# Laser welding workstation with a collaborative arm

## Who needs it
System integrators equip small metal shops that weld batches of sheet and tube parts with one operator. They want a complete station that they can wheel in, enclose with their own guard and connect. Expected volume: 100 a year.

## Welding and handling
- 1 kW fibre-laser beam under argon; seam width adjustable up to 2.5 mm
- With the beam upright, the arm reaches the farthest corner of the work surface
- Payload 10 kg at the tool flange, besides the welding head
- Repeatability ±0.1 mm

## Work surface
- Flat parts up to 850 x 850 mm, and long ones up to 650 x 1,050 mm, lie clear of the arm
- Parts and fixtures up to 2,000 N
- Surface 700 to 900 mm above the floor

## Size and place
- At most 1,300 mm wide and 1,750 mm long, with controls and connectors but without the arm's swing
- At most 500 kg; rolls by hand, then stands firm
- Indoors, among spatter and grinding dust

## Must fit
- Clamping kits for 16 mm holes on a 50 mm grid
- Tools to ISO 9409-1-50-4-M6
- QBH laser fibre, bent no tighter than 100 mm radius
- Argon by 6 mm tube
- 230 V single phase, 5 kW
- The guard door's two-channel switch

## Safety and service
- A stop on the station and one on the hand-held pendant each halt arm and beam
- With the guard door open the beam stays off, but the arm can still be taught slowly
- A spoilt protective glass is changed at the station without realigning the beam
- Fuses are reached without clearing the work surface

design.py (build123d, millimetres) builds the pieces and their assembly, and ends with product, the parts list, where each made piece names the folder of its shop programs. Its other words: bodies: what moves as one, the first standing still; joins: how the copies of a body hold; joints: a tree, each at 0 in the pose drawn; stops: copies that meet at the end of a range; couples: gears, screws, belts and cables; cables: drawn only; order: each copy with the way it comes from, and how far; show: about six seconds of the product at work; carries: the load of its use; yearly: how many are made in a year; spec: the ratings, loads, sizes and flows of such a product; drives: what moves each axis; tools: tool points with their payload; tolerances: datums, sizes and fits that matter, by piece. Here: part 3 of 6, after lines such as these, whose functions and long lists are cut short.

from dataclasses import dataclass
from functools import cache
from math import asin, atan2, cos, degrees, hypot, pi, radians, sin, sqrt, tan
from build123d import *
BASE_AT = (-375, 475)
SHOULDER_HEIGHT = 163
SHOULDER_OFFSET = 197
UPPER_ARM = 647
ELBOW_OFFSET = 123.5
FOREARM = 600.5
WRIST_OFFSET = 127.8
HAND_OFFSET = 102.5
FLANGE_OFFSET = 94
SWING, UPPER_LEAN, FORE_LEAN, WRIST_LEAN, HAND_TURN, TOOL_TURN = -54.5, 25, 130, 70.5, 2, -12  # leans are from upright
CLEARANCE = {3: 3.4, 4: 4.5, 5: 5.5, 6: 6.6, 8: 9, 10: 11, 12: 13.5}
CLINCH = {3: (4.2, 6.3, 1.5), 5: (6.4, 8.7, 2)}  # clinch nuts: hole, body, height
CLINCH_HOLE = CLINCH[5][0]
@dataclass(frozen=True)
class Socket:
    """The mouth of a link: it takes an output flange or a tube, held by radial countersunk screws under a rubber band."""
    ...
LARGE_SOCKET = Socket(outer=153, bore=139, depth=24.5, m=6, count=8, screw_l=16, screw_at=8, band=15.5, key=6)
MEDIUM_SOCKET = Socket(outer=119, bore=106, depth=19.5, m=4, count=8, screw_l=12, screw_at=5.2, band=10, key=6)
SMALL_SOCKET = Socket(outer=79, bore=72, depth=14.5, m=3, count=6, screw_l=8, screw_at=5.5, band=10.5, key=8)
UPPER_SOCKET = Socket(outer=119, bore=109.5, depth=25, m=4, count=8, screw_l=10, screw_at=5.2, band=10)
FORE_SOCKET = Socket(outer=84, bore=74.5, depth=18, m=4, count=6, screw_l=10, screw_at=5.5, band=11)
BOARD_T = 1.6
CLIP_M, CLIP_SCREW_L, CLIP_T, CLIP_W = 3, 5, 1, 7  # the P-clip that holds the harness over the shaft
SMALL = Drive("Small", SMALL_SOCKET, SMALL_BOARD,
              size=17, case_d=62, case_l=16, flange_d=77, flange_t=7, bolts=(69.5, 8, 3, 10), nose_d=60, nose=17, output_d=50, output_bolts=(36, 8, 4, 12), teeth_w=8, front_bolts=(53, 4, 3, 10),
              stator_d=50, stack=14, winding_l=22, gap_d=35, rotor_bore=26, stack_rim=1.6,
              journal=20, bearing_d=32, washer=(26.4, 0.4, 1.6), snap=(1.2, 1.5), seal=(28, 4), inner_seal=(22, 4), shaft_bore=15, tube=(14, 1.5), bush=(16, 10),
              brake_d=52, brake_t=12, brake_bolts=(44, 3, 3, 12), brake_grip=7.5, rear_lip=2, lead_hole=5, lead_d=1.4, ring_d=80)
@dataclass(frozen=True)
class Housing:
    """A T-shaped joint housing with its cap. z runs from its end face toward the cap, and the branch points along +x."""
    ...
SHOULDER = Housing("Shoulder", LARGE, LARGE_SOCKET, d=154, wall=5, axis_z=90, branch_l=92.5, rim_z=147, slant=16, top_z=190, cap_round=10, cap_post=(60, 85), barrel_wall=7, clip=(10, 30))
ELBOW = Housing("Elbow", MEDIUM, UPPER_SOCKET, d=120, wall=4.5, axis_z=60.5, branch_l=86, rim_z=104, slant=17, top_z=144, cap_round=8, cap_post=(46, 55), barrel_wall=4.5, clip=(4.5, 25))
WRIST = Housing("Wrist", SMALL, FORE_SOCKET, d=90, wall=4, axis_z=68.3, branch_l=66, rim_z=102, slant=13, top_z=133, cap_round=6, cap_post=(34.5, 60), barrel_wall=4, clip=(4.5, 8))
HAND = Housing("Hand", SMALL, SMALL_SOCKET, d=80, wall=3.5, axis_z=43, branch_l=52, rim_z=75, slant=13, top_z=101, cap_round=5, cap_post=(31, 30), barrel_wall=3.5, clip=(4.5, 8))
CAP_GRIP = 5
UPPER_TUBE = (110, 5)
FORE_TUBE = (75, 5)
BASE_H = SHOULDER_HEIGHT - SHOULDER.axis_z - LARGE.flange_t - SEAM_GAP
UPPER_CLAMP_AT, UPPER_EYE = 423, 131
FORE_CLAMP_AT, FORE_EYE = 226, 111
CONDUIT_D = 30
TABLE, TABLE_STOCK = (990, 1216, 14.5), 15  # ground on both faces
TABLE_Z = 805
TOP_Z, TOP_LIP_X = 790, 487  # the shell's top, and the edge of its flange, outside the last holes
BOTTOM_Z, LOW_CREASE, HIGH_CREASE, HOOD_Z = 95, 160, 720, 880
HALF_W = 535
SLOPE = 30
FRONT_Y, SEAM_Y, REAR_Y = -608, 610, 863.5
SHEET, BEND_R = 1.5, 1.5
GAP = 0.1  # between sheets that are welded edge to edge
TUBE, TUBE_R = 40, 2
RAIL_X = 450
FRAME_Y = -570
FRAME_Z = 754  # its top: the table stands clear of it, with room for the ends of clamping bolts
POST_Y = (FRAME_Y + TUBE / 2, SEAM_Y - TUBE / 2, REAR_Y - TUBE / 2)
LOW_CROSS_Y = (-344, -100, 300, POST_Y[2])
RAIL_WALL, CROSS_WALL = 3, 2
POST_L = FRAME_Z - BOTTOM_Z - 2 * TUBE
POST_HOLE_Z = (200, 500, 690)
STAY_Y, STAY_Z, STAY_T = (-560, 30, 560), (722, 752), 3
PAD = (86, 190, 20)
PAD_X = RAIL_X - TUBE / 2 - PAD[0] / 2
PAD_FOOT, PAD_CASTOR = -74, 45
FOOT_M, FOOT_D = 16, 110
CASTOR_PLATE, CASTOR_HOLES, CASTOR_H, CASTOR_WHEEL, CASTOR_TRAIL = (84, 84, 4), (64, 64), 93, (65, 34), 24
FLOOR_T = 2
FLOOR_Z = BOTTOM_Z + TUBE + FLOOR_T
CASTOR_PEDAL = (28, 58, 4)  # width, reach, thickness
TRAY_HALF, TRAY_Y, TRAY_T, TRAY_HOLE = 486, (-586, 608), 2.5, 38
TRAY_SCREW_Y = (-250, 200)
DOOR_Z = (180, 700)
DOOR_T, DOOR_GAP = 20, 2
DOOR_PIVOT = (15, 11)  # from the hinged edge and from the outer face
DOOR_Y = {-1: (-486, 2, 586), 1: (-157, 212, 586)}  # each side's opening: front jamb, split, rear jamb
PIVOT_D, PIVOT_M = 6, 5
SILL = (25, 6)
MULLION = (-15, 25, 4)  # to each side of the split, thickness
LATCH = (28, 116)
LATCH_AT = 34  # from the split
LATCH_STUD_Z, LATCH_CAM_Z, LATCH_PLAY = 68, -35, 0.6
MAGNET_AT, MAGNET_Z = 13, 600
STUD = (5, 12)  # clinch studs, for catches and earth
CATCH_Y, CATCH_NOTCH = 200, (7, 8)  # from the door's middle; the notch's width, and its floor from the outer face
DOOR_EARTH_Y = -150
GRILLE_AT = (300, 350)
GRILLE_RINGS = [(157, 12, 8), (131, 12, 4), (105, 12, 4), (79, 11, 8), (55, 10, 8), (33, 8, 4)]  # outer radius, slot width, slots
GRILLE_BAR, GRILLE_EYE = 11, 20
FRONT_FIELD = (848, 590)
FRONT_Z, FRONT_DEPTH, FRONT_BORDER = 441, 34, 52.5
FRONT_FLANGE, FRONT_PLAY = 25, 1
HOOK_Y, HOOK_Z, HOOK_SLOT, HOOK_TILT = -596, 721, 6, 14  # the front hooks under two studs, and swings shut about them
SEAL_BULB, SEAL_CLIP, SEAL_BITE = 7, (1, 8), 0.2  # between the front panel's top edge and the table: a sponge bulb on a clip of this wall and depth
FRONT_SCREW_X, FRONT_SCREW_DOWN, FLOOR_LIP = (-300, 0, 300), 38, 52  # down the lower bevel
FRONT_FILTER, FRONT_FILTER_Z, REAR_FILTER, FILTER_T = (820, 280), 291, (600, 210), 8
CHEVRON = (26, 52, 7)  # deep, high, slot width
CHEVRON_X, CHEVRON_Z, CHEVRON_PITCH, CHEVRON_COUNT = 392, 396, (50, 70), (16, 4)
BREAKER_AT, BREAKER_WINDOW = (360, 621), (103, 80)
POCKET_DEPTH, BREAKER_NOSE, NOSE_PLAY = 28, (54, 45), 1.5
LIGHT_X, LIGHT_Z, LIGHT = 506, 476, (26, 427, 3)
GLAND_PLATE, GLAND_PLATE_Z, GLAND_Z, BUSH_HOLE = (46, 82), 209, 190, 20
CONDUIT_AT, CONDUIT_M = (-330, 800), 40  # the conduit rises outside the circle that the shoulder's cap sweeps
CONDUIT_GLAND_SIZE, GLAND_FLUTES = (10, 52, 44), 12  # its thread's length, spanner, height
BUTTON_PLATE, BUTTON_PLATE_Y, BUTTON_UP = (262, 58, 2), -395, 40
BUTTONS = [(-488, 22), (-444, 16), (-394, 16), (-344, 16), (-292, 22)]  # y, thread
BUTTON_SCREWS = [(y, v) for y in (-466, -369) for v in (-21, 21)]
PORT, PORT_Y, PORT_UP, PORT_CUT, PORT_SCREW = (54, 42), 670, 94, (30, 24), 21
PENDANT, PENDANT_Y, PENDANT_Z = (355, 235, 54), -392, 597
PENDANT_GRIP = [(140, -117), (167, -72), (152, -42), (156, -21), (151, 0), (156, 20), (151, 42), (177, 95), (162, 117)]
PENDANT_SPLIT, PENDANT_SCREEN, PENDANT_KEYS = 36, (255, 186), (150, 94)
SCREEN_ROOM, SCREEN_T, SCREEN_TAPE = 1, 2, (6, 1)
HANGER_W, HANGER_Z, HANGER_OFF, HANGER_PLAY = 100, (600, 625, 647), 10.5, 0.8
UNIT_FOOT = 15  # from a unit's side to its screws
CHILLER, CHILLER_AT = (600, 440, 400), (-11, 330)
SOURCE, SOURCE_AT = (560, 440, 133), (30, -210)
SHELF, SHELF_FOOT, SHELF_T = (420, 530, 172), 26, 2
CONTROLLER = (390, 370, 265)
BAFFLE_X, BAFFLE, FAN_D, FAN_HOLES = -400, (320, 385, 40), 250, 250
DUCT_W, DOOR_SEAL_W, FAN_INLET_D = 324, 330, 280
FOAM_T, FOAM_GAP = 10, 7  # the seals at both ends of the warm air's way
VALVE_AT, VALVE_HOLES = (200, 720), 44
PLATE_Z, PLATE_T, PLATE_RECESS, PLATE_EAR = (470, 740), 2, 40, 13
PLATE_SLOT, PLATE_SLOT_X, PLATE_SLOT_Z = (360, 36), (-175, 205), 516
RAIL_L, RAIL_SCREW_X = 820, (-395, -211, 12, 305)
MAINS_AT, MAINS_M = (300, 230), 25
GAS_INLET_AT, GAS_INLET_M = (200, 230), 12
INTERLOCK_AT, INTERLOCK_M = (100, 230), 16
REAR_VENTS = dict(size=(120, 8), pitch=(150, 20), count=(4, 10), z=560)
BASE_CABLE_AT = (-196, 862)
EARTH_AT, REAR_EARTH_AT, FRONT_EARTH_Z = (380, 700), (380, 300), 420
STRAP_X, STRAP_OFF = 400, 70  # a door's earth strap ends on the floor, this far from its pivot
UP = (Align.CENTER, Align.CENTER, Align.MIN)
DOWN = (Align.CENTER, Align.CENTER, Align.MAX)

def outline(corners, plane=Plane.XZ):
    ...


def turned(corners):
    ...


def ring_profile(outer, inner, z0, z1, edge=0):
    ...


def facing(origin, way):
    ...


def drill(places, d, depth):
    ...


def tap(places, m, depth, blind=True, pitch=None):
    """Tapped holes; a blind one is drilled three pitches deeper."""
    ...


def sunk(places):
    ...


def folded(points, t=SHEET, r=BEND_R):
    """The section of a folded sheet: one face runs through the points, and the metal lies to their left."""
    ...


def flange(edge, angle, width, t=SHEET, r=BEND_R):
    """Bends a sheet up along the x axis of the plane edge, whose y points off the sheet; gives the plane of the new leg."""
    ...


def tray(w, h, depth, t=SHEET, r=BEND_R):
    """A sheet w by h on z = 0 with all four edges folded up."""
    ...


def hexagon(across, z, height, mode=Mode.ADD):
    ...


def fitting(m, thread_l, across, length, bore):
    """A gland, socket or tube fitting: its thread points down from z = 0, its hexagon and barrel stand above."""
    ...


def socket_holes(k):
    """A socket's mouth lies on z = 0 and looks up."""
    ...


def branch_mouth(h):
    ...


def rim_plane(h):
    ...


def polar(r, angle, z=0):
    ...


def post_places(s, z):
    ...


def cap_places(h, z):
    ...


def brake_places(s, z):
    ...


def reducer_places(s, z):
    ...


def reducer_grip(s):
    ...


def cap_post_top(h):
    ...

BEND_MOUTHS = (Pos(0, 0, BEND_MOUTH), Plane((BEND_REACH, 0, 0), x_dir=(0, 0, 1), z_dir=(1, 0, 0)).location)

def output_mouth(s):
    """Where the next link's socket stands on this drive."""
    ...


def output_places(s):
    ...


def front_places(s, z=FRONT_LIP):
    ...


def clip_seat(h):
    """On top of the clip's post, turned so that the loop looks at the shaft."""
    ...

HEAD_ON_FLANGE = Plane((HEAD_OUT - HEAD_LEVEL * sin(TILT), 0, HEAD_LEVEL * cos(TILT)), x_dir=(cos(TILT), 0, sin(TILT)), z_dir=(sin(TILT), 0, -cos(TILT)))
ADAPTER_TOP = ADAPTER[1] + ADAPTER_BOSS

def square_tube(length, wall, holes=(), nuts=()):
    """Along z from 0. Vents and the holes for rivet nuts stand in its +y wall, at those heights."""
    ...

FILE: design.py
def tube_wall(heights):
    return [facing((0, TUBE / 2, z), (0, 1, 0)) for z in heights]


RAIL_LENGTH = REAR_Y - FRAME_Y
CROSS_LENGTH = 2 * RAIL_X - TUBE
TOP_RAIL_NUTS = [REAR_Y - y for y in TRAY_SCREW_Y]
POST_NUTS = [z - BOTTOM_Z - TUBE for z in POST_HOLE_Z]


def make_top_rail():
    return square_tube(RAIL_LENGTH, RAIL_WALL, nuts=TOP_RAIL_NUTS)


def make_bottom_rail():
    return square_tube(RAIL_LENGTH, RAIL_WALL, holes=[RAIL_LENGTH / 2])


def make_cross_tube():
    return square_tube(CROSS_LENGTH, CROSS_WALL, holes=[CROSS_LENGTH / 2])


def make_frame_post():
    return square_tube(POST_L, RAIL_WALL, nuts=POST_NUTS)


def plate(face, t):
    with BuildPart() as sheet:
        extrude(face, t)
    return sheet.part


def tapped(blank, *taps):
    """A cut or folded blank with its tapped holes, each (places, thread, thickness)."""
    with BuildPart() as piece:
        add(blank)
        for places, m, t in taps:
            tap(places, m, t + 0.2, blind=False)
    return piece.part


CASTOR_POINTS = [(x * CASTOR_HOLES[0] / 2, y * CASTOR_HOLES[1] / 2) for x in (-1, 1) for y in (-1, 1)]
PAD_TAPS = [([Pos(x, PAD_CASTOR + y, PAD[2]) for x, y in CASTOR_POINTS], 8, PAD[2]), ([Pos(0, PAD_FOOT, PAD[2])], FOOT_M, PAD[2])]


def strip(length, width, t):
    with BuildPart() as bar:
        Box(length, width, t, align=UP)
    return bar.part


def make_corner_pad():
    return tapped(strip(*PAD), *PAD_TAPS)


def unit_feet(size, at=(0, 0)):
    return [(at[0] + x * (size[0] / 2 - 40), at[1] + y * (size[1] / 2 + UNIT_FOOT)) for x in (-1, 1) for y in (-1, 1)]


SHELF_FEET = [(x * (SHELF[0] / 2 - 40), y * (SHELF[1] / 2 + 14)) for x in (-1, 1) for y in (-1, 1)]
BAFFLE_FEET = [(BAFFLE_X + 25, GRILLE_AT[0] + y * (BAFFLE[0] / 2 - 15)) for y in (-1, 1)]
VALVE_FEET = [(VALVE_AT[0] + x * VALVE_HOLES / 2, VALVE_AT[1]) for x in (-1, 1)]
FLOOR_FEET = {"Chiller": unit_feet(CHILLER, CHILLER_AT), "Laser source": unit_feet(SOURCE, SOURCE_AT),
              "Shelf": [(x, SOURCE_AT[1] + y) for x, y in SHELF_FEET], "Fan baffle": BAFFLE_FEET, "Gas valve": VALVE_FEET}
STRAP_POINTS = [(side * STRAP_X, DOOR_Y[side][jamb] + way * (DOOR_GAP + DOOR_PIVOT[0] + STRAP_OFF)) for side in (-1, 1) for jamb, way in ((0, 1), (2, -1))]
FLOOR_HOLES = [point for feet in (*FLOOR_FEET.values(), [EARTH_AT], STRAP_POINTS) for point in feet]
FRONT_HALF = FRONT_FIELD[0] / 2 + FRONT_BORDER
FRONT_LEAN = atan2(FRONT_DEPTH, FRONT_BORDER)
# The outer face of the front panel's lower bevel: its y runs up the bevel to the field's edge, and its z looks outward
BEVEL = Plane((0, FRONT_Y - FRONT_DEPTH, FRONT_Z - FRONT_FIELD[1] / 2), x_dir=(1, 0, 0), z_dir=(0, -cos(FRONT_LEAN), -sin(FRONT_LEAN)))
# The edge of its upper bevel, on the outer face: y runs on beyond the edge
FRONT_EDGE = (Plane((0, FRONT_Y - FRONT_DEPTH, FRONT_Z + FRONT_FIELD[1] / 2), x_dir=(1, 0, 0), z_dir=(0, -cos(FRONT_LEAN), sin(FRONT_LEAN))).location
              * Pos(0, hypot(FRONT_DEPTH, FRONT_BORDER) - SHEET / tan(FRONT_LEAN)))
FRONT_SCREWS = [BEVEL.location * Pos(x, -FRONT_SCREW_DOWN) for x in FRONT_SCREW_X]


def make_floor():
    """It reaches the front panel, and its lip lies behind that panel's lower bevel."""
    rear, tongue, wing, end = REAR_Y - TUBE - 1, RAIL_X - TUBE / 2 - 2, FRONT_HALF - 3.5, BEVEL.from_local_coords((0, -FLOOR_LIP, -SHEET))
    nose = end.Y - (FLOOR_Z - end.Z) * tan(FRONT_LEAN)
    half = [(tongue, FRONT_Y - 12), (wing, FRONT_Y + 10), (wing, FRAME_Y - 2), (tongue, FRAME_Y - 2), (tongue, FRAME_Y + TUBE + 2),
            (CROSS_LENGTH / 2 + 10, FRAME_Y + TUBE + 2), (CROSS_LENGTH / 2 + 10, rear)]
    with BuildPart() as floor:
        extrude(Plane.YZ * folded([(FRAME_Y, FLOOR_Z), (nose, FLOOR_Z), (end.Y, end.Z)], FLOOR_T, FLOOR_T), tongue, both=True)
        with BuildSketch(Plane.XY.offset(FLOOR_Z)):
            with BuildLine():
                Polyline(half + [(-x, y) for x, y in half[::-1]], close=True)
            make_face()
            with Locations((-RAIL_X, POST_Y[1]), (RAIL_X, POST_Y[1])):
                RectangleRounded(TUBE + 4, TUBE + 4, 2, mode=Mode.SUBTRACT)
            with Locations(*FLOOR_HOLES):
                Circle(CLINCH_HOLE / 2, mode=Mode.SUBTRACT)
        extrude(amount=-FLOOR_T)
        drill(FRONT_SCREWS, CLINCH_HOLE, SHEET + FLOOR_T + 0.2)
    return floor.part


# ================================================================ shell, built about the point on the floor under the table's middle
def side_x(z, inside=0):
    """The shell's outer face at that height, or a line that far inside it."""
    beyond = max(LOW_CREASE - z, z - HIGH_CREASE, 0)
    return HALF_W - beyond * tan(radians(SLOPE)) - inside / (cos(radians(SLOPE)) if beyond else 1)


def side_points(top, inside=0):
    return [(side_x(z, inside), z) for z in (BOTTOM_Z + inside, LOW_CREASE, HIGH_CREASE, top - inside)]


def on_slope(y, up, off=0):
    """A place on the right shoulder; its z looks outward and its x to the rear."""
    a = radians(SLOPE)
    return Plane((HALF_W, y, HIGH_CREASE), x_dir=(0, 1, 0), z_dir=(cos(a), 0, sin(a))).location * Pos(0, up, off)


def button_screw_places(off=0):
    return [on_slope(y, BUTTON_UP + v, off) for y, v in BUTTON_SCREWS]


def port_screw_places(off=0):
    return [on_slope(PORT_Y + side * PORT_SCREW, PORT_UP, off) for side in (-1, 1)]


def side_panel(side):
    """As the right one lies; the left one is mirrored from it."""
    edge, (front, _, rear) = RAIL_X + TUBE / 2, DOOR_Y[side]
    with BuildPart() as panel:
        extrude(Plane.XZ.offset(-FRONT_Y) * folded([(edge, BOTTOM_Z), *side_points(TOP_Z), (TOP_LIP_X, TOP_Z)]), SEAM_Y - 0.5 - FRONT_Y, dir=(0, 1, 0))
        with BuildSketch(Plane.YZ.offset(HALF_W)):
            with Locations(((front + rear) / 2, sum(DOOR_Z) / 2)):
                RectangleRounded(rear - front, DOOR_Z[1] - DOOR_Z[0], 1)
        extrude(amount=-SHEET, mode=Mode.SUBTRACT)
        if side > 0:
            for y, m in BUTTONS:
                drill([on_slope(y, BUTTON_UP)], m + 0.3, SHEET + 1)
            drill(button_screw_places(), CLINCH[3][0], SHEET + 1)
        else:
            mirror(about=Plane.YZ, mode=Mode.REPLACE)
    return panel.part


def make_left_side_panel():
    return side_panel(-1)


def make_right_side_panel():
    return side_panel(1)


def make_shell_stay():
    """It ties a side panel's shoulder to the top rail."""
    low, high = STAY_Z
    return plate(outline([(RAIL_X + TUBE / 2, low), (side_x(low, SHEET), low), (side_x(high, SHEET), high), (RAIL_X + TUBE / 2, high)], Plane.XY), STAY_T)


def rear_side(side):
    with BuildPart() as panel:
        extrude(Plane.XZ.offset(-REAR_Y) * folded([(RAIL_X + TUBE / 2, BOTTOM_Z), *side_points(HOOD_Z)]), REAR_Y - SEAM_Y - 0.5, dir=(0, -1, 0))
        if side > 0:
            with BuildSketch(Plane(on_slope(PORT_Y, PORT_UP, 1))):
                RectangleRounded(*PORT_CUT, 1)
            extrude(amount=-SHEET - 2, mode=Mode.SUBTRACT)
            drill(port_screw_places(), CLINCH[3][0], SHEET + 1)
        else:
            mirror(about=Plane.YZ, mode=Mode.REPLACE)
    return panel.part


def make_left_rear_side():
    return rear_side(-1)


def make_right_rear_side():
    return rear_side(1)


BASE_CABLE_PLACE = facing((BASE_CABLE_AT[0], SEAM_Y, BASE_CABLE_AT[1]), (0, -1, 0))


def make_hood():
    top, foot, bend = side_x(HOOD_Z, SHEET + GAP) + 0.4, side_x(FRAME_Z, SHEET + GAP), HOOD_Z - SHEET - BEND_R - 0.5
    half = [(foot, FRAME_Z), (side_x(bend, SHEET + GAP), bend), (top, bend), (top, HOOD_Z + 1)]
    with BuildPart() as hood:
        extrude(Plane.YZ * folded([(REAR_Y, HOOD_Z), (SEAM_Y, HOOD_Z), (SEAM_Y, FRAME_Z)]), HALF_W, both=True)
        extrude(outline(half + [(-x, z) for x, z in half[::-1]]), REAR_Y + 1, dir=(0, 1, 0), mode=Mode.INTERSECT)
        drill([Pos(*CONDUIT_AT, HOOD_Z)], CONDUIT_M + 0.5, SHEET)
        drill([BASE_CABLE_PLACE], BUSH_HOLE, SHEET)
    return hood.part


def hook_place(side):
    """On the far face of a corner post's flange; z looks toward the front panel."""
    return facing((side * (FRONT_HALF + FRONT_PLAY + SHEET), HOOK_Y, HOOK_Z), (-side, 0, 0))

def corner_post(side):
    inside, start = SHEET + GAP, FRONT_HALF + FRONT_PLAY + SHEET + BEND_R
    low, high, lip = BOTTOM_Z + inside, TOP_Z, TOP_LIP_X - GAP  # beside the side panel's flange it reaches up to the table
    with BuildPart() as post:
        with BuildSketch(Plane.XZ.offset(-FRONT_Y)) as face:
            with BuildLine():
                Polyline((start, low), *[(x - 0.3 * (LOW_CREASE <= z <= HIGH_CREASE), z) for x, z in side_points(TOP_Z, inside)],
                         (lip, TOP_Z - inside), (lip, high), (start, high), close=True)
            make_face()
            fillet([v for v in face.vertices() if v.X > lip + 1], 2)
            with Locations((LIGHT_X, LIGHT_Z)):
                SlotOverall(LIGHT[1], LIGHT[0], rotation=90, mode=Mode.SUBTRACT)
            with Locations((LIGHT_X, GLAND_Z)):
                Circle(BUSH_HOLE / 2, mode=Mode.SUBTRACT)
        extrude(amount=SHEET, dir=(0, 1, 0))
        leg = flange(Plane((start, FRONT_Y, (low + high) / 2), x_dir=(0, 0, -1), z_dir=(0, 1, 0)), 90, high - low)
        with BuildSketch(leg):
            Rectangle(high - low, FRONT_FLANGE - SHEET - BEND_R, align=(Align.CENTER, Align.MIN))
        extrude(amount=SHEET)
        with Locations((FRONT_HALF, TRAY_Y[0] - 3, FRAME_Z - 2)):  # room for the tray's corner
            Box(10, FRONT_FLANGE, TOP_Z - FRAME_Z + 2, align=(Align.CENTER, Align.MIN, Align.MIN), mode=Mode.SUBTRACT)
        drill([hook_place(1) * Rot(180, 0, 0)], STUD[0], SHEET)
        if side < 0:
            mirror(about=Plane.YZ, mode=Mode.REPLACE)
    return post.part


def make_left_corner_post():
    return corner_post(-1)


def make_right_corner_post():
    return corner_post(1)


def make_gland_plate():
    with BuildSketch() as face:
        RectangleRounded(*GLAND_PLATE, 2)
        with Locations((0, GLAND_Z - GLAND_PLATE_Z)):
            Circle(BUSH_HOLE / 2, mode=Mode.SUBTRACT)
    return plate(face.sketch, SHEET)


def make_light_diffuser():
    with BuildSketch() as face:
        SlotOverall(LIGHT[1] - 0.5, LIGHT[0] - 0.5, rotation=90)
    return plate(face.sketch, LIGHT[2])


def chevron():
    """One slot, with its ends on x = 0 and its point toward -x."""
    deep, high, width = CHEVRON
    with BuildSketch() as slot:
        for side in (-1, 1):
            with Locations((-deep / 2, side * high / 4)):
                SlotCenterToCenter(hypot(deep, high / 2), width, rotation=side * degrees(atan2(high / 2, deep)))
    return slot.sketch


def make_front_panel():
    (w, h), y = FRONT_FIELD, FRONT_Y - FRONT_DEPTH
    lean, slant = degrees(FRONT_LEAN), hypot(FRONT_DEPTH, FRONT_BORDER)
    first, second = ((SHEET + BEND_R) * tan(radians(a / 2)) for a in (lean, 90 - lean))
    field, slot = Plane((0, y, FRONT_Z), x_dir=(-1, 0, 0), z_dir=(0, 1, 0)), chevron()
    with BuildPart() as panel:
        with BuildSketch(field):
            Rectangle(w - 2 * first, h - 2 * first)
        extrude(amount=SHEET)
        for turn, out, along in ((0, h, w), (90, w, h), (180, h, w), (270, w, h)):
            upright, half = turn % 180, along / 2 - first - 0.4
            length = slant - first - (second if upright else SHEET / tan(radians(lean)))
            leg = flange(Plane(field.location * Rot(0, 0, turn) * Pos(0, out / 2 - first)), lean, 2 * half)
            mitre = half + length * cos(radians(lean))
            extrude(outline([(-half, 0), (half, 0), (mitre, length), (-mitre, length)], leg), SHEET, dir=leg.z_dir)
            if upright:
                back = flange(Plane(leg.location * Pos(0, length)), 90 - lean, along)
                with BuildSketch(back):
                    Rectangle(along, FRONT_FLANGE - second, align=(Align.CENTER, Align.MIN))
                extrude(amount=SHEET)
        with BuildSketch(Plane.XZ.offset(-y)):
            for row in range(CHEVRON_COUNT[1]):
                way = -1 if row % 2 else 1
                with Locations(*[Pos(way * (CHEVRON_X - k * CHEVRON_PITCH[0]), CHEVRON_Z - row * CHEVRON_PITCH[1]) * Rot(0, 0, 90 - 90 * way) for k in range(CHEVRON_COUNT[0])]):
                    add(slot)
            with Locations(BREAKER_AT):
                RectangleRounded(*BREAKER_WINDOW, 1)
        extrude(amount=-SHEET, mode=Mode.SUBTRACT)
        with BuildSketch(Plane.YZ), Locations((HOOK_Y, HOOK_Z + 10)):
            SlotCenterToCenter(20, HOOK_SLOT, rotation=90)
        extrude(amount=FRONT_HALF + 1, both=True, mode=Mode.SUBTRACT)
        drill(FRONT_SCREWS, CLEARANCE[6], SHEET)
        drill([facing((FRONT_HALF, HOOK_Y, FRONT_EARTH_Z), (1, 0, 0))], STUD[0], SHEET)
    return panel.part


def seal_clip_outline():
    wall, depth = SEAL_CLIP
    with BuildSketch() as shape, Locations((wall, -SHEET / 2)):
        Rectangle(depth + wall, SHEET + 2 * wall, align=(Align.MAX, Align.CENTER))
    return shape.sketch


def make_front_seal_clip():
    """It grips the front panel's top edge, and is drawn in the frame of that bevel."""
    with BuildPart() as clip:
        with BuildSketch(Plane.YZ):
            add(seal_clip_outline())
            with Locations((0, -SHEET / 2)):
                Rectangle(SEAL_CLIP[1], SHEET - SEAL_BITE, align=(Align.MAX, Align.CENTER), mode=Mode.SUBTRACT)
        extrude(amount=FRONT_HALF, both=True)
    return clip.part


def make_front_seal():
    """The bulb on that clip. The table squeezes it, and so shuts spatter, dust and wire out of the switchgear."""
    wall = SEAL_CLIP[0]
    with BuildPart() as seal:
        with BuildSketch(Plane.YZ):
            with Locations((SEAL_BULB / 2 + wall / 2, -SHEET / 2 - wall)):
                Circle(SEAL_BULB / 2)
            add(seal_clip_outline(), mode=Mode.SUBTRACT)
        extrude(amount=FRONT_HALF, both=True)
    return seal.part


def make_conduit_gland():
    _, across, height = CONDUIT_GLAND_SIZE
    with BuildPart() as gland:
        add(fitting(CONDUIT_M, *CONDUIT_GLAND_SIZE, CONDUIT_D + 1))
        with Locations((0, 0, height / 3 + 3)), PolarLocations(across / 2, GLAND_FLUTES):
            Cylinder(3, height, align=UP, mode=Mode.SUBTRACT)
    return gland.part


def make_breaker_pocket():
    with BuildPart() as pocket:
        add(tray(BREAKER_WINDOW[0] + 2 * SHEET + 2, BREAKER_WINDOW[1] + 2 * SHEET + 2, POCKET_DEPTH))
        with BuildSketch():
            RectangleRounded(BREAKER_NOSE[0] + 2 * NOSE_PLAY, BREAKER_NOSE[1] + 2 * NOSE_PLAY, 1)
        extrude(amount=SHEET, mode=Mode.SUBTRACT)
    return pocket.part


REAR_SCREWS = [(side * RAIL_X, z) for side in (-1, 1) for z in POST_HOLE_Z]


def make_rear_panel():
    half, vents = side_points(HOOD_Z), REAR_VENTS
    with BuildPart() as panel:
        with BuildSketch(Plane.XZ.offset(-REAR_Y)):
            with BuildLine():
                Polyline(half + [(-x, z) for x, z in half[::-1]], close=True)
            make_face()
            with Locations(*REAR_SCREWS):
                Circle(CLEARANCE[6] / 2, mode=Mode.SUBTRACT)
            for at, m in ((MAINS_AT, MAINS_M), (GAS_INLET_AT, GAS_INLET_M), (INTERLOCK_AT, INTERLOCK_M)):
                with Locations(at):
                    Circle(m / 2 + 0.25, mode=Mode.SUBTRACT)
            with Locations(REAR_EARTH_AT):
                Circle(STUD[0] / 2, mode=Mode.SUBTRACT)
            with Locations((0, vents["z"])), GridLocations(*vents["pitch"], *vents["count"]):
                SlotOverall(*vents["size"], mode=Mode.SUBTRACT)
        extrude(amount=SHEET, dir=(0, 1, 0))
    return panel.part


# ================================================================ doors: z points into the cabinet, y up
DOOR_H = DOOR_Z[1] - DOOR_Z[0] - 2 * DOOR_GAP
DOOR_MID = sum(DOOR_Z) / 2


@dataclass(frozen=True)
class Door:
    name: str
    side: int
    front: bool

    jamb = property(lambda d: DOOR_Y[d.side][0 if d.front else 2])
    split = property(lambda d: DOOR_Y[d.side][1])
    way = property(lambda d: 1 if d.front else -1)  # from the jamb to the split
    edges = property(lambda d: (d.jamb + d.way * DOOR_GAP, d.split - d.way * DOOR_GAP / 2))
    width = property(lambda d: abs(d.edges[1] - d.edges[0]))
    pivot = property(lambda d: (d.side * (HALF_W - DOOR_PIVOT[1]), d.edges[0] + d.way * DOOR_PIVOT[0]))
    place = property(lambda d: Plane((d.side * HALF_W, sum(d.edges) / 2, DOOR_MID), x_dir=(0, -d.side, 0), z_dir=(-d.side, 0, 0)).location)

    def x(self, y):
        """Where a place along the cabinet lies across this door."""
        return self.side * (sum(self.edges) / 2 - y)

    def on_edge(self, edge, up):
        """A place on the hinged (0) or the free flange (1); its z looks out of the door, and its y upward."""
        x = self.x(self.edges[edge])
        return Plane((x, up, DOOR_PIVOT[1]), x_dir=(0, 0, -x), z_dir=(x, 0, 0)).location


DOORS = (Door("Left front door", -1, True), Door("Left rear door", -1, False), Door("Right front door", 1, True), Door("Right rear door", 1, False))
LATCHED = [d for d in DOORS if d.front]


def grille():
    with BuildSketch() as slots:
        Circle(GRILLE_EYE / 2)
        for outer, width, count in GRILLE_RINGS:
            with BuildSketch():
                Circle(outer)
                Circle(outer - width, mode=Mode.SUBTRACT)
                with PolarLocations(0, count // 2, angular_range=180):
                    Rectangle(2 * outer + 2, GRILLE_BAR, mode=Mode.SUBTRACT)
    return slots.sketch


def door(d):
    """Two studs in a rear door's free edge lie in notches of the front door, whose key lock so keeps both shut."""
    slots, catches = grille() if d is DOORS[1] else None, [d.on_edge(1, end * CATCH_Y) for end in (-1, 1)]
    with BuildPart() as leaf:
        add(tray(d.width, DOOR_H, DOOR_T))
        drill([facing((d.x(d.pivot[1]), end * DOOR_H / 2, DOOR_PIVOT[1]), (0, end, 0)) for end in (-1, 1)], PIVOT_D + 0.5, SHEET)
        drill([d.on_edge(0, DOOR_EARTH_Y), *([] if d.front else catches)], STUD[0], SHEET)
        if d.front:
            with Locations(*[(catch.position.X, catch.position.Y, CATCH_NOTCH[1]) for catch in catches]):
                Box(4 * SHEET, CATCH_NOTCH[0], DOOR_T, align=UP, mode=Mode.SUBTRACT)
            with BuildSketch(), Locations((d.x(d.split - LATCH_AT), 0)):
                RectangleRounded(LATCH[0] + 0.5, LATCH[1] + 0.5, 2)
                with Locations((0, -LATCH_STUD_Z), (0, LATCH_STUD_Z)):
                    Circle(2)  # for clinch studs
            extrude(amount=SHEET, mode=Mode.SUBTRACT)
        if slots:
            extrude(Pos(d.x(GRILLE_AT[0]), GRILLE_AT[1] - DOOR_MID) * slots, SHEET, dir=(0, 0, 1), mode=Mode.SUBTRACT)
    return leaf.part


def make_left_front_door():
    return door(DOORS[0])


def make_left_rear_door():
    return door(DOORS[1])


def make_right_front_door():
    return door(DOORS[2])


def make_right_rear_door():
    return door(DOORS[3])


def sill_size(side):
    return SILL[0], DOOR_Y[side][2] - DOOR_Y[side][0], SILL[1]


def sill_taps(side):
    x, y = DOOR_PIVOT[1] - SHEET - SILL[0] / 2, sill_size(side)[1] / 2 - DOOR_GAP - DOOR_PIVOT[0]
    return [Pos(-x, end * y, SILL[1]) for end in (-1, 1)], PIVOT_M, SILL[1]


def make_left_sill():
    return tapped(strip(*sill_size(-1)), sill_taps(-1))


def make_right_sill():
    return tapped(strip(*sill_size(1)), sill_taps(1))


MULLION_SIZE = (MULLION[1] - MULLION[0], DOOR_Z[1] - DOOR_Z[0], MULLION[2])
MULLION_TAP = ([Pos(MAGNET_AT - sum(MULLION[:2]) / 2, MAGNET_Z - DOOR_MID, MULLION[2])], 4, MULLION[2])


def make_mullion():
    return tapped(strip(*MULLION_SIZE), MULLION_TAP)


def make_latch():
    with BuildPart() as body:
        with BuildSketch(Plane.XY.offset(-2)):
            RectangleRounded(*LATCH, 2)
        extrude(amount=DOOR_T - 2)
        with BuildSketch(Plane.XY.offset(SHEET)):
            RectangleRounded(LATCH[0] + 4, 2 * LATCH_STUD_Z + 16, 3)
        extrude(amount=2)
        with BuildSketch(Plane.XY.offset(-2)):  # joint round the swing handle
            RectangleRounded(LATCH[0] - 7, LATCH[1] - 8, 2)
            RectangleRounded(LATCH[0] - 9, LATCH[1] - 10, 1, mode=Mode.SUBTRACT)
        extrude(amount=1, mode=Mode.SUBTRACT)
        drill([Pos(0, end * LATCH_STUD_Z, SHEET + 2) for end in (-1, 1)], CLEARANCE[4], 2)
        drill([Pos(0, LATCH_CAM_Z, DOOR_T - 4)], 8.2, DOOR_T - 6)
    return body.part


def make_latch_cam():
    behind = DOOR_T + MULLION[2] + LATCH_PLAY
    with BuildPart() as cam:
        with Locations((0, 0, 2.2)):
            Cylinder(4, behind, align=UP)
        with BuildSketch(Plane.XY.offset(behind)):
            SlotCenterPoint((12, 0), (24, 0), 16)
        extrude(amount=3)
        chamfer(cam.faces().filter_by(Plane.XY).sort_by(Axis.Z)[1].outer_wire().edges(), 1.5)  # draws the door shut
    return cam.part


def make_pivot_screw():
    shoulder = DOOR_GAP + SHEET + 0.5
    with BuildPart() as screw:
        revolve(outline([(0, -7), (PIVOT_M / 2, -7, 0.5), (PIVOT_M / 2, 0), (PIVOT_D / 2, 0), (PIVOT_D / 2, shoulder), (5, shoulder), (5, shoulder + 4.5, 0.4), (0, shoulder + 4.5)]), Axis.Z)
        hexagon(3, shoulder + 2, 3, Mode.SUBTRACT)
    return screw.part


def make_door_magnet():
    return turned([(0, -5), (2, -5), (2, 0), (7, 0), (7, DOOR_T - SHEET, 0.5), (0, DOOR_T - SHEET)])


def clinch_stud(m, length):
    return turned([(0, 0), (m / 2, 0), (m / 2, length, m / 9), (0, length)])


def rubber_bush(bore):
    """Its barb springs out behind the sheet."""
    r, barb = BUSH_HOLE / 2, -2 * SHEET - 0.2
    return turned([(bore / 2, -7), (r - 1, -7), (r + 1, barb), (r + 0.1, barb), (r + 0.1, 0), (r + 2.5, 0), (r + 2.5, 2.5, 1), (bore / 2, 2.5)])


# ================================================================ feet and castors
def make_levelling_foot():
    r = FOOT_D / 2
    return turned([(0, 0), (r, 0, 1), (r, 9, 1), (r - 5, 10), (14, 30), (14, 34), (FOOT_M / 2, 34), (FOOT_M / 2, BOTTOM_Z + 28, 1), (0, BOTTOM_Z + 28)])


CASTOR_AXLE_Z = CASTOR_WHEEL[0] / 2 - CASTOR_H


def make_castor_fork():
    w = CASTOR_WHEEL[1] + 2
    with BuildPart() as fork:
        with BuildSketch():
            RectangleRounded(*CASTOR_PLATE[:2], 8)
            with Locations(*CASTOR_POINTS):
                Circle(CLEARANCE[8] / 2, mode=Mode.SUBTRACT)
        extrude(amount=-CASTOR_PLATE[2])
        revolve(outline([(0, -4), (28, -4), (32, -9), (32, -13), (29, -15), (32, -17), (32, -25), (0, -25)]), Axis.Z)
        for side in (-1, 1):
            cheek = [(-22, -24), (22, -24), (CASTOR_TRAIL + 12, CASTOR_AXLE_Z, 3), (CASTOR_TRAIL + 6, CASTOR_AXLE_Z - 11), (CASTOR_TRAIL - 8, CASTOR_AXLE_Z - 11)]
            extrude(outline(cheek, Plane.YZ.offset(side * w / 2)), 4, dir=(side, 0, 0))
        width, reach, t = CASTOR_PEDAL
        pedal = [(-20, -22), (-reach + 16, -36), (-reach, -33), (-reach, -33 - t), (-reach + 17, -36 - t), (-20, -22 - t)]
        extrude(outline(pedal, Plane.YZ), width / 2, both=True)
        with Locations((0, CASTOR_TRAIL, CASTOR_AXLE_Z)):
            Cylinder(6, w + 14, rotation=(0, 90, 0))
    return fork.part


def make_castor_wheel():
    d, w = CASTOR_WHEEL
    return turned(ring_profile(d, 12.2, -w / 2, w / 2, 3))


# ================================================================ controls
def make_button_plate():
    with BuildSketch() as face:
        RectangleRounded(*BUTTON_PLATE[:2], 2)
        for y, m in BUTTONS:
            with Locations((y - BUTTON_PLATE_Y, 0)):
                Circle(m / 2 + 0.15, mode=Mode.SUBTRACT)
        with Locations(*[(y - BUTTON_PLATE_Y, v) for y, v in BUTTON_SCREWS]):
            Circle(CLEARANCE[3] / 2, mode=Mode.SUBTRACT)
    return plate(face.sketch, BUTTON_PLATE[2])


def make_start_button():
    return turned([(0, -32), (11, -32), (11, 0), (19, 0), (19, 12, 2), (13, 12), (13, 8), (0, 8)])


def make_push_button():
    return turned([(0, -28), (8, -28), (8, 0), (12, 0), (12, 2.5, 1.5), (8, 2.5), (8, 3.2), (0, 3.2)])


def make_stop_button():
    return turned([(0, -32), (11, -32), (11, 0), (15, 0), (15, 9), (11, 10), (11, 15), (21, 16), (21, 27, 4), (0, 29)])


def make_service_port():
    with BuildPart() as port:
        with BuildSketch():
            RectangleRounded(*PORT, 2)
            with Locations((-PORT_SCREW, 0), (PORT_SCREW, 0)):
                Circle(CLEARANCE[3] / 2, mode=Mode.SUBTRACT)
        extrude(amount=2)
        with BuildSketch():
            RectangleRounded(PORT_CUT[0] - 1, PORT_CUT[1] - 1, 1)
        extrude(amount=-18)
    return port.part


def make_pendant_hanger():
    low, step, top = HANGER_Z
    with BuildPart() as hook:
        extrude(Plane.XZ * folded([(HANGER_OFF, top), (HANGER_OFF, step), (0, step), (0, low)]), HANGER_W / 2, both=True)
    return hook.part


PENDANT_PLUG = facing((-151, -90, PENDANT_SPLIT / 2), (-45, -27, 0))


def pendant_face():
    with BuildSketch() as face:
        with BuildLine():
            Polyline(PENDANT_GRIP + [(-x, y) for x, y in PENDANT_GRIP[::-1]], close=True)
        make_face()
        fillet(face.vertices(), 12)
    return face.sketch


def make_pendant_shell():
    low, step, top = (z - PENDANT_Z for z in HANGER_Z)
    with BuildPart() as shell:
        extrude(pendant_face(), PENDANT_SPLIT, dir=(0, 0, 1))
        with Locations((0, step + 1, 0)):  # the hanger goes in here, and up the slot
            Box(HANGER_W + 2, top - low + 6, HANGER_OFF + SHEET + HANGER_PLAY, align=(Align.CENTER, Align.MAX, Align.MIN), mode=Mode.SUBTRACT)
        with Locations((0, top, HANGER_OFF - HANGER_PLAY)):
            Box(HANGER_W + 2, top - step, SHEET + 2 * HANGER_PLAY, align=(Align.CENTER, Align.MAX, Align.MIN), mode=Mode.SUBTRACT)
        drill([PENDANT_PLUG * Pos(0, 0, 6)], 26, 6)
    return shell.part


def make_pendant_bezel():
    with BuildPart() as bezel:
        extrude(Pos(0, 0, PENDANT_SPLIT) * pendant_face(), PENDANT[2] - PENDANT_SPLIT, dir=(0, 0, 1))
        with Locations((0, -4, PENDANT[2])):
            Box(*PENDANT_SCREEN, SCREEN_T + SCREEN_TAPE[1], align=DOWN, mode=Mode.SUBTRACT)
    return bezel.part


def make_pendant_screen():
    return strip(*[size - 2 * SCREEN_ROOM for size in PENDANT_SCREEN], SCREEN_T)


def make_screen_tape():
    with BuildSketch() as frame:
        Rectangle(*PENDANT_SCREEN)
        offset(amount=-SCREEN_TAPE[0] - SCREEN_ROOM, mode=Mode.SUBTRACT)
    return plate(frame.sketch, SCREEN_TAPE[1])


def make_pendant_stop():
    return turned([(0, 0), (9, 0), (9, 7), (13, 8), (13, 21, 2), (0, 22)])


def make_pendant_key():
    return turned([(0, 0), (10, 0), (10, 3, 1), (0, 3)])


def make_pendant_plug():
    with BuildPart() as plug:
        Cylinder(12.5, 12, align=UP)
        hexagon(27, 12, 14)
        revolve(outline([(0, 26), (11, 26), (7, 42), (0, 42)]), Axis.Z)
    return plug.part


def make_light_bar():
    return strip(LIGHT[0] + 6, LIGHT[1] + 12, 10)


# ================================================================ what the cabinet holds
def unit(size, rack=True):
    """A case on two foot flanges, with its front and handles toward +x."""
    length, width, height = size
    with BuildPart() as case:
        Box(*size, align=UP)
        Box(length, width + 2 * UNIT_FOOT + 16, 3, align=UP)
        drill([Pos(x, y, 3) for x, y in unit_feet(size)], CLEARANCE[5], 3)
        if rack:
            with Locations((length / 2, 0, 0)):
                Box(3, 482.6, height, align=(Align.MIN, Align.CENTER, Align.MIN))  # 19 inch front
        with Locations(*[(length / 2 + 16, side * (width / 2 - 25), min(height / 2, 90)) for side in (-1, 1)]):
            Box(32, 10, 96)
            with Locations((-2.5, 0, 0)):
                Box(21, 10, 76, mode=Mode.SUBTRACT)
    return case.part


def make_chiller():
    length, _, height = CHILLER
    with BuildPart() as chiller:
        add(unit(CHILLER))
        with Locations(facing((length / 2, 60, height - 80), (1, 0, 0))):
            Cylinder(30, 28, align=UP)  # fill cap
        with Locations((length / 2 + 4, -120, height - 60)):
            Box(6, 76, 34)  # temperature controller
        with Locations((length / 2 + 4, 150, height - 140)):
            Box(8, 22, 100)  # level gauge
        drill([facing((-length / 2, GRILLE_AT[0] - CHILLER_AT[1], GRILLE_AT[1] - FLOOR_Z), (-1, 0, 0))], FAN_D, 15)  # condenser's outlet
    return chiller.part


def make_laser_source():
    return unit(SOURCE)


def make_robot_controller():
    return unit(CONTROLLER, rack=False)


SHELF_HOLES = [Pos(x, y, SHELF[2]) for x, y in unit_feet(CONTROLLER)]


def make_shelf():
    length, width, height = SHELF
    half = [(width / 2 + SHELF_FOOT, SHELF_T), (width / 2, SHELF_T), (width / 2, height)]
    with BuildPart() as shelf:
        extrude(Plane.YZ * folded(half + [(-y, z) for y, z in half[::-1]], SHELF_T, SHELF_T), length / 2, both=True)
        drill([Pos(x, y, SHELF_T) for x, y in SHELF_FEET], CLEARANCE[5], SHELF_T)
        drill(SHELF_HOLES, CLINCH_HOLE, SHELF_T)
    return shelf.part


FAN_PLACE = Plane((BAFFLE_X + SHELF_T, *GRILLE_AT), x_dir=(0, 1, 0), z_dir=(1, 0, 0)).location
FAN_POINTS = [(x * FAN_HOLES / 2, y * FAN_HOLES / 2) for x in (-1, 1) for y in (-1, 1)]
BAFFLE_HOLES = [FAN_PLACE * Pos(x, y) for x, y in FAN_POINTS]


def make_fan_baffle():
    width, height, foot = BAFFLE
    with BuildPart() as baffle:
        section = folded([(BAFFLE_X, FLOOR_Z + height), (BAFFLE_X, FLOOR_Z), (BAFFLE_X + foot, FLOOR_Z)], SHELF_T, SHELF_T)
        extrude(Plane.XZ.offset(-GRILLE_AT[0]) * section, width / 2, both=True)
        drill([FAN_PLACE], FAN_D, SHELF_T)
        drill([Pos(x, y, FLOOR_Z + SHELF_T) for x, y in BAFFLE_FEET], CLEARANCE[5], SHELF_T)
        drill(BAFFLE_HOLES, CLEARANCE[5], SHELF_T)
    return baffle.part


DUCT_PLACE = FAN_PLACE * Pos(0, 0, -SHELF_T) * Rot(180, 0, 0)


def make_fan_duct():
    """It leads the condenser's warm air from the fan to the seal round the door's grille."""
    with BuildPart() as duct:
        add(tray(DUCT_W, DUCT_W, HALF_W - SHEET - FOAM_GAP + BAFFLE_X))
        drill([Pos(0, 0, SHEET)], FAN_D, SHEET)
        drill([Pos(x, y, SHEET) for x, y in FAN_POINTS], CLINCH_HOLE, SHEET)
    return duct.part


def make_door_seal():  # self-adhesive foam, like the fan's
    with BuildSketch() as face:
        Rectangle(DOOR_SEAL_W, DOOR_SEAL_W)
        Circle(GRILLE_RINGS[0][0], mode=Mode.SUBTRACT)
    return plate(face.sketch, FOAM_T)


def make_fan_seal():
    return turned(ring_profile(FAN_INLET_D, FAN_D, 0, FOAM_T))


def air_filter(size):
    return strip(*size, FILTER_T)


def make_fan_frame():
    with BuildPart() as frame:
        with BuildSketch():
            RectangleRounded(FAN_HOLES + 30, FAN_HOLES + 30, 12)
            with Locations(*FAN_POINTS):
                Circle(CLEARANCE[5] / 2, mode=Mode.SUBTRACT)
        extrude(amount=3)
        Cylinder(FAN_D / 2 + 3, 80, align=UP)
        with Locations((0, 0, 80)):  # the inlet's flange bears on the chiller's seal
            Cylinder(FAN_INLET_D / 2, 5, align=DOWN)
        Hole(FAN_D / 2)
        with BuildSketch(Plane.XY, Plane.XY.offset(77)):  # finger guards on both sides; the first carries the motor
            for r in range(55, FAN_D // 2, 12):
                with BuildSketch():
                    Circle(r + 1.5)
                    Circle(r - 1.5, mode=Mode.SUBTRACT)
            with PolarLocations(0, 2, angular_range=180):
                Rectangle(FAN_D + 2, 8)
        extrude(amount=3)
        Cylinder(44, 30, align=UP)
        with Locations((0, 0, 77)):
            Cylinder(46, 3, align=UP)
        Cylinder(6, 60, align=UP)
    return frame.part


def make_fan_impeller():
    with BuildPart() as impeller:
        revolve(outline(ring_profile(90, 12.2, 31, 72)), Axis.Z)
        with Locations((0, 0, 52)), PolarLocations(80, 5):
            Box(76, 56, 2, rotation=(32, 0, 0))
    return impeller.part


def make_earth_tag():
    with BuildPart() as tag:
        with BuildSketch():
            SlotCenterPoint((0, -5), (0, 0), 10)
            Circle(CLEARANCE[5] / 2, mode=Mode.SUBTRACT)
        extrude(amount=1)
        with Locations(facing((0, -10, 3.2), (0, -1, 0))):
            Cylinder(3, 10, align=UP)
    return tag.part


def make_gas_valve():
    with BuildPart() as valve:
        Box(VALVE_HOLES + 14, 24, 3, align=UP)
        Box(26, 44, 28, align=UP)
        with Locations((0, 0, 28)):
            Cylinder(13, 34, align=UP)
        drill([Pos(x * VALVE_HOLES / 2, 0, 3) for x in (-1, 1)], CLEARANCE[5], 3)
    return valve.part


RAIL_PLACE = Plane.XZ.offset(-FRAME_Y - PLATE_RECESS).location * Pos(0, BREAKER_AT[1])
PLATE_SCREWS = [facing((side * RAIL_X, FRAME_Y - PLATE_T, z), (0, -1, 0)) for side in (-1, 1) for z in POST_HOLE_Z[1:]]
RAIL_HOLES = [RAIL_PLACE * Pos(x, 0) for x in RAIL_SCREW_X]


def make_electrical_plate():
    wall = RAIL_X - TUBE / 2 - 5
    half = [(RAIL_X + PLATE_EAR, FRAME_Y - PLATE_T), (wall, FRAME_Y - PLATE_T), (wall, FRAME_Y + PLATE_RECESS)]
    with BuildPart() as sheet:
        extrude(Pos(0, 0, PLATE_Z[0]) * folded([(-x, y) for x, y in half] + half[::-1], PLATE_T, PLATE_T), PLATE_Z[1] - PLATE_Z[0])
        drill(PLATE_SCREWS, CLEARANCE[6], PLATE_T)
        drill(RAIL_HOLES, CLINCH_HOLE, PLATE_T)
        with BuildSketch(Plane(RAIL_PLACE)), Locations(*[(x, PLATE_SLOT_Z - BREAKER_AT[1]) for x in PLATE_SLOT_X]):
            SlotOverall(*PLATE_SLOT)
        extrude(amount=-PLATE_T, mode=Mode.SUBTRACT)
    return sheet.part


def make_slot_grommet():
    length, width = PLATE_SLOT
    with BuildPart() as grommet:
        for z, t, more in ((0, 1.5, 8), (-PLATE_T, PLATE_T, 0.5), (-PLATE_T - 1, 1, 1)):
            with BuildSketch(Plane.XY.offset(z)):
                SlotOverall(length + more, width + more)
                SlotOverall(length - 4, width - 4, mode=Mode.SUBTRACT)
            extrude(amount=t)
    return grommet.part


def make_mounting_rail():  # EN 60715, 35 x 7.5
    half = [(13.5, 0), (13.5, 6.5), (17.5, 6.5), (17.5, 7.5), (12.5, 7.5), (12.5, 1)]
    with BuildPart() as rail:
        extrude(outline(half + [(-y, z) for y, z in half[::-1]], Plane.YZ), RAIL_L / 2, both=True)
        drill([Pos(x, 0, 1) for x in RAIL_SCREW_X], CLEARANCE[5], 1)
    return rail.part


def rail_unit(width, height, depth, nose=BREAKER_NOSE[1]):
    """It clips over the rail's lips; its terminals stand on the shoulders above and below its nose."""
    half = [(14, 4), (height / 2, 4), (height / 2, 0.72 * depth), (nose / 2, 0.72 * depth), (nose / 2, depth)]
    clip = [(17.5, 7.5), (17.5, 6.5), (14, 6.5)]
    with BuildPart() as case:
        extrude(outline(clip + half + [(-y, z) for y, z in (clip + half)[::-1]], Plane.YZ), width / 2, both=True)
    return case.part


BREAKER_DEPTH = FRAME_Y + PLATE_RECESS - (FRONT_Y - FRONT_DEPTH + SHEET + POCKET_DEPTH) + 6


def make_breaker():
    return rail_unit(BREAKER_NOSE[0], 82, BREAKER_DEPTH)


def make_breaker_toggle():
    with BuildPart() as toggle:
        with GridLocations(18, 0, 3, 1):
            Box(11, 14, 9, align=UP)
        with Locations((0, -5, 8)):
            Box(BREAKER_NOSE[0] - 2, 8, 7, align=UP)
    return toggle.part


# ================================================================ where the arm stands
UPWARD = Vector(0, 0, 1)
AHEAD = Vector(cos(radians(SWING)), sin(radians(SWING)), 0)
ASIDE = UPWARD.cross(AHEAD)


def leaning(angle):
    return AHEAD * sin(radians(angle)) + UPWARD * cos(radians(angle))


def frame(origin, x, z):
    return Plane(origin, x_dir=x, z_dir=z).location


UPPER_WAY, FORE_WAY, WRIST_WAY = leaning(UPPER_LEAN), leaning(FORE_LEAN), leaning(WRIST_LEAN)
TOOL_WAY = leaning(WRIST_LEAN + 90).rotate(Axis((0, 0, 0), WRIST_WAY), HAND_TURN)
BRACKET_WAY = WRIST_WAY.rotate(Axis((0, 0, 0), -TOOL_WAY), TOOL_TURN)
BASE_POINT = Vector(*BASE_AT, TABLE_Z + ADAPTER_TOP)
SHOULDER_POINT = BASE_POINT + UPWARD * SHOULDER_HEIGHT
UPPER_POINT = SHOULDER_POINT + ASIDE * SHOULDER_OFFSET
ELBOW_POINT = UPPER_POINT + UPPER_WAY * UPPER_ARM
FORE_POINT = ELBOW_POINT - ASIDE * ELBOW_OFFSET
WRIST_POINT = FORE_POINT + FORE_WAY * FOREARM
KNUCKLE_POINT = WRIST_POINT + ASIDE * WRIST_OFFSET
HAND_POINT = KNUCKLE_POINT + WRIST_WAY * HAND_OFFSET
TOOL_POINT = HAND_POINT + TOOL_WAY * FLANGE_OFFSET


@dataclass(frozen=True, eq=False)
class Joint:
    name: str
    housing: Housing
    point: Vector  # where its axis crosses its branch
    cap_way: Vector
    branch_way: Vector
    output_way: Vector  # clocks the output
    housing_body: str
    output_body: str

    drive = property(lambda j: j.housing.drive)
    origin = property(lambda j: j.point - j.cap_way * j.housing.axis_z)
    frame = property(lambda j: frame(j.origin, j.branch_way, j.cap_way))
    output = property(lambda j: frame(j.origin, j.output_way, j.cap_way))
    mouth = property(lambda j: j.frame * branch_mouth(j.housing))
    rotor_body = property(lambda j: f"{j.name} rotor")


JOINTS = J1, J2, J3, J4, J5, J6 = (
    Joint("base", SHOULDER, SHOULDER_POINT, UPWARD, ASIDE, Vector(1, 0, 0), "shoulder link", "cabinet"),
    Joint("shoulder", SHOULDER, UPPER_POINT, ASIDE, UPPER_WAY, UPWARD, "upper arm", "shoulder link"),
    Joint("elbow", ELBOW, ELBOW_POINT, ASIDE, -UPPER_WAY, FORE_WAY, "upper arm", "forearm"),
    Joint("wrist 1", WRIST, WRIST_POINT, -ASIDE, -FORE_WAY, -WRIST_WAY, "forearm", "wrist link"),
    Joint("wrist 2", HAND, KNUCKLE_POINT, -WRIST_WAY, -ASIDE, -TOOL_WAY, "wrist link", "hand link"),
    Joint("wrist 3", HAND, HAND_POINT, -TOOL_WAY, -WRIST_WAY, BRACKET_WAY, "hand link", "head"))
BASE = Pos(BASE_POINT)
UPPER = frame(UPPER_POINT, ASIDE, UPPER_WAY)
BEND = frame(FORE_POINT, FORE_WAY, ASIDE)
FORE = frame(FORE_POINT, ASIDE, FORE_WAY)
TOOL_FLANGE = J6.output * output_mouth(SMALL)
TOOL = frame(TOOL_POINT, BRACKET_WAY, TOOL_WAY)
HEAD = TOOL * HEAD_ON_FLANGE.location
UPPER_CLAMP = frame(UPPER_POINT + UPPER_WAY * UPPER_CLAMP_AT, leaning(UPPER_LEAN - 90), UPPER_WAY)
FORE_CLAMP = frame(FORE_POINT + FORE_WAY * FORE_CLAMP_AT, leaning(FORE_LEAN - 90), FORE_WAY)
CLAMPS = ((UPPER_CLAMP, UPPER_TUBE[0], UPPER_EYE), (FORE_CLAMP, FORE_TUBE[0], FORE_EYE))


@dataclass(frozen=True, eq=False)
class Seam:
    socket: Socket
    mouth: Location
    body: str
    host: str
    screw: str
    band: str

SEAMS = (Seam(LARGE_SOCKET, BASE * Pos(0, 0, BASE_H), "cabinet", "Base-1", "Large socket screw", "Large black band"),
         Seam(LARGE_SOCKET, J1.mouth, "shoulder link", "Shoulder housing-1", "Large socket screw", "Large orange band"),
         Seam(LARGE_SOCKET, J2.mouth, "upper arm", "Shoulder housing-2", "Collar screw", "Collar band"),
         Seam(UPPER_SOCKET, J3.mouth, "upper arm", "Elbow housing-1", "Tube screw", "Medium black band"),
         Seam(MEDIUM_SOCKET, BEND * BEND_MOUTHS[0], "forearm", "Elbow bend-1", "Medium socket screw", "Medium orange band"),
         Seam(FORE_SOCKET, BEND * BEND_MOUTHS[1], "forearm", "Elbow bend-1", "Tube screw", "Forearm band"),
         Seam(FORE_SOCKET, J4.mouth, "forearm", "Wrist housing-1", "Tube screw", "Forearm band"),
         Seam(SMALL_SOCKET, J5.mouth, "wrist link", "Hand housing-1", "Small socket screw", "Small orange band"),
         Seam(SMALL_SOCKET, J6.mouth, "hand link", "Hand housing-2", "Small socket screw", "Small orange band"),
         Seam(SMALL_SOCKET, TOOL_FLANGE, "head", "Tool flange-1", "Small socket screw", "Small black band"))


def inside(kind, places=lambda j: [Pos()], side="frame"):
    """Places in each joint that has this kind of housing, drive or board."""
    return [getattr(j, side) * place for j in JOINTS if kind in (j.housing, j.drive, j.drive.board) for place in places(j)]


def on_output(kind, places=lambda j: [Pos()]):
    return inside(kind, places, "output")


def seam_screws(name):
    return [seam.mouth * place for seam in SEAMS if seam.screw == name for place in sunk(socket_holes(seam.socket))]


def seam_bands(name):
    return [seam.mouth for seam in SEAMS if seam.band == name]


def bearing_seats(j):
    return [Pos(0, 0, j.drive.front_z), Pos(0, 0, j.drive.rear_bearing_z)]


def reducer_screws(j):
    return reducer_places(j.drive, -reducer_grip(j.drive))


def output_screws(j):
    return sunk(output_places(j.drive))


def brake_screws(j):
    return brake_places(j.drive, j.drive.deck_z + j.drive.brake_grip)


def board_posts(j):
    return post_places(j.drive, j.drive.deck_z)


def board_seat(j):
    return [Pos(0, 0, j.drive.board_z)]


def board_screws(j):
    return post_places(j.drive, j.drive.board_z + BOARD_T)


def front_screws(j):
    return sunk(front_places(j.drive))


def clip_post(j):
    return [polar(*j.drive.board.clip_post, j.drive.board_z + BOARD_T)]


def clip_screws(j):
    return [clip_post(j)[0] * Pos(0, 0, -BOARD_T) * Rot(180, 0, 0), clip_seat(j.housing) * Pos(0, 0, 2 * CLIP_T)]


def cap_posts(j):
    return cap_places(j.housing, j.drive.deck_z)


def cap_screws(j):
    return cap_places(j.housing, cap_post_top(j.housing) + CAP_GRIP)


def gasket_seat(j):
    return [rim_plane(j.housing).location]


def on(base, places):
    return [base * place for place in places]


def lifted(places, by):
    return [place * Pos(0, 0, by) for place in places]


# ================================================================ where the cabinet's pieces stand
SIDES = (-1, 1)
X, Y = Vector(1, 0, 0), Vector(0, 1, 0)
OVER = Rot(180, 0, 0)
TOP_RAILS = [frame((side * RAIL_X, REAR_Y, FRAME_Z - TUBE / 2), X, -Y) for side in SIDES]
POSTS = [Pos(side * RAIL_X, y, BOTTOM_Z + TUBE) * Rot(0, 0, 180 * (y == POST_Y[0])) for y in POST_Y for side in SIDES]
POST_NUT_PLACES = {k: tube_wall(POST_NUTS[k < 2:]) for k in (0, 1, 4, 5)}  # for the electrical plate and the rear panel
TABLE_PLACE, TRAY_PLACE = Pos(0, 0, TABLE_Z - TABLE[2]), Pos(0, 0, FRAME_Z)
STAYS = [frame((0, y + side * STAY_T / 2, 0), X * side, Y * -side) for side in SIDES for y in STAY_Y]
ADAPTER_PLACE = Pos(*BASE_AT, TABLE_Z)
PAD_Y = (LOW_CROSS_Y[0] - (TUBE + PAD[1]) / 2, LOW_CROSS_Y[-1] - (TUBE + PAD[1]) / 2)
PADS = [Pos(side * PAD_X, y, BOTTOM_Z) * Rot(0, 0, turn) for y, turn in zip(PAD_Y, (0, 180)) for side in SIDES]
CASTORS = [pad * Pos(0, PAD_CASTOR) for pad in PADS]
AXLES = [castor * Pos(0, CASTOR_TRAIL, CASTOR_AXLE_Z) * Rot(0, 90, 0) for castor in CASTORS]
SILL_Z = (DOOR_Z[0] - SILL[1], DOOR_Z[1])
MULLION_X = HALF_W - DOOR_T - MULLION[2] / 2
PIVOTS = [Pos(*d.pivot, z) * turn for d in DOORS for z, turn in zip(DOOR_Z, (Rot(), OVER))]
LATCHES = [d.place * Pos(d.x(d.split - LATCH_AT), 0) for d in LATCHED]
LATCH_CAMS = [latch * Pos(0, LATCH_CAM_Z) * Rot(0, 0, 90 + 90 * d.side) for latch, d in zip(LATCHES, LATCHED)]
LATCH_STUDS = [latch * Pos(0, end * LATCH_STUD_Z) for latch in LATCHES for end in SIDES]
GLAND_PLATES = [frame((side * LIGHT_X, FRONT_Y, GLAND_PLATE_Z), X, -Y) for side in SIDES]
LEFT_BUSH, RIGHT_BUSH = lifted([place * Pos(0, GLAND_Z - GLAND_PLATE_Z) for place in GLAND_PLATES], SHEET)
BUTTON_PLACES = [on_slope(y, BUTTON_UP, BUTTON_PLATE[2]) for y, _ in BUTTONS]
BUTTON_NUTS = [on_slope(y, BUTTON_UP, -SHEET) * OVER for y, _ in BUTTONS]
PENDANT_PLACE = frame((HALF_W, PENDANT_Y, PENDANT_Z), Y, X)
CONDUIT_GLAND = Pos(*CONDUIT_AT, HOOD_Z)
MAINS_INLET, GAS_INLET, INTERLOCK = (facing((x, REAR_Y + SHEET, z), Y) for x, z in (MAINS_AT, GAS_INLET_AT, INTERLOCK_AT))
SHELF_PLACE = Pos(0, SOURCE_AT[1], FLOOR_Z)
CONTROLLER_PLACE = SHELF_PLACE * Pos(0, 0, SHELF[2])
FOOT_T = {"Chiller": 3, "Laser source": 3, "Shelf": SHELF_T, "Fan baffle": SHELF_T, "Gas valve": 3}
FLOOR_SCREWS = [Pos(x, y, FLOOR_Z + FOOT_T[name]) for name, feet in FLOOR_FEET.items() for x, y in feet]
FLOOR_EARTHS = [Pos(*EARTH_AT, FLOOR_Z), *[Pos(x, y, FLOOR_Z) * Rot(0, 0, 90 if x > 0 else -90) for x, y in STRAP_POINTS]]
DOOR_EARTHS = [d.place * d.on_edge(0, DOOR_EARTH_Y) * Pos(0, 0, -SHEET) * Rot(0, 180, 0) for d in DOORS]
PANEL_EARTHS = [frame((REAR_EARTH_AT[0], REAR_Y, REAR_EARTH_AT[1]), X, -Y), frame((FRONT_HALF - SHEET, HOOK_Y, FRONT_EARTH_Z), -Y, -X), *DOOR_EARTHS]
CATCHES = [*map(hook_place, SIDES), *[d.place * d.on_edge(1, end * CATCH_Y) * Pos(0, 0, -SHEET) for d in DOORS if not d.front for end in SIDES]]
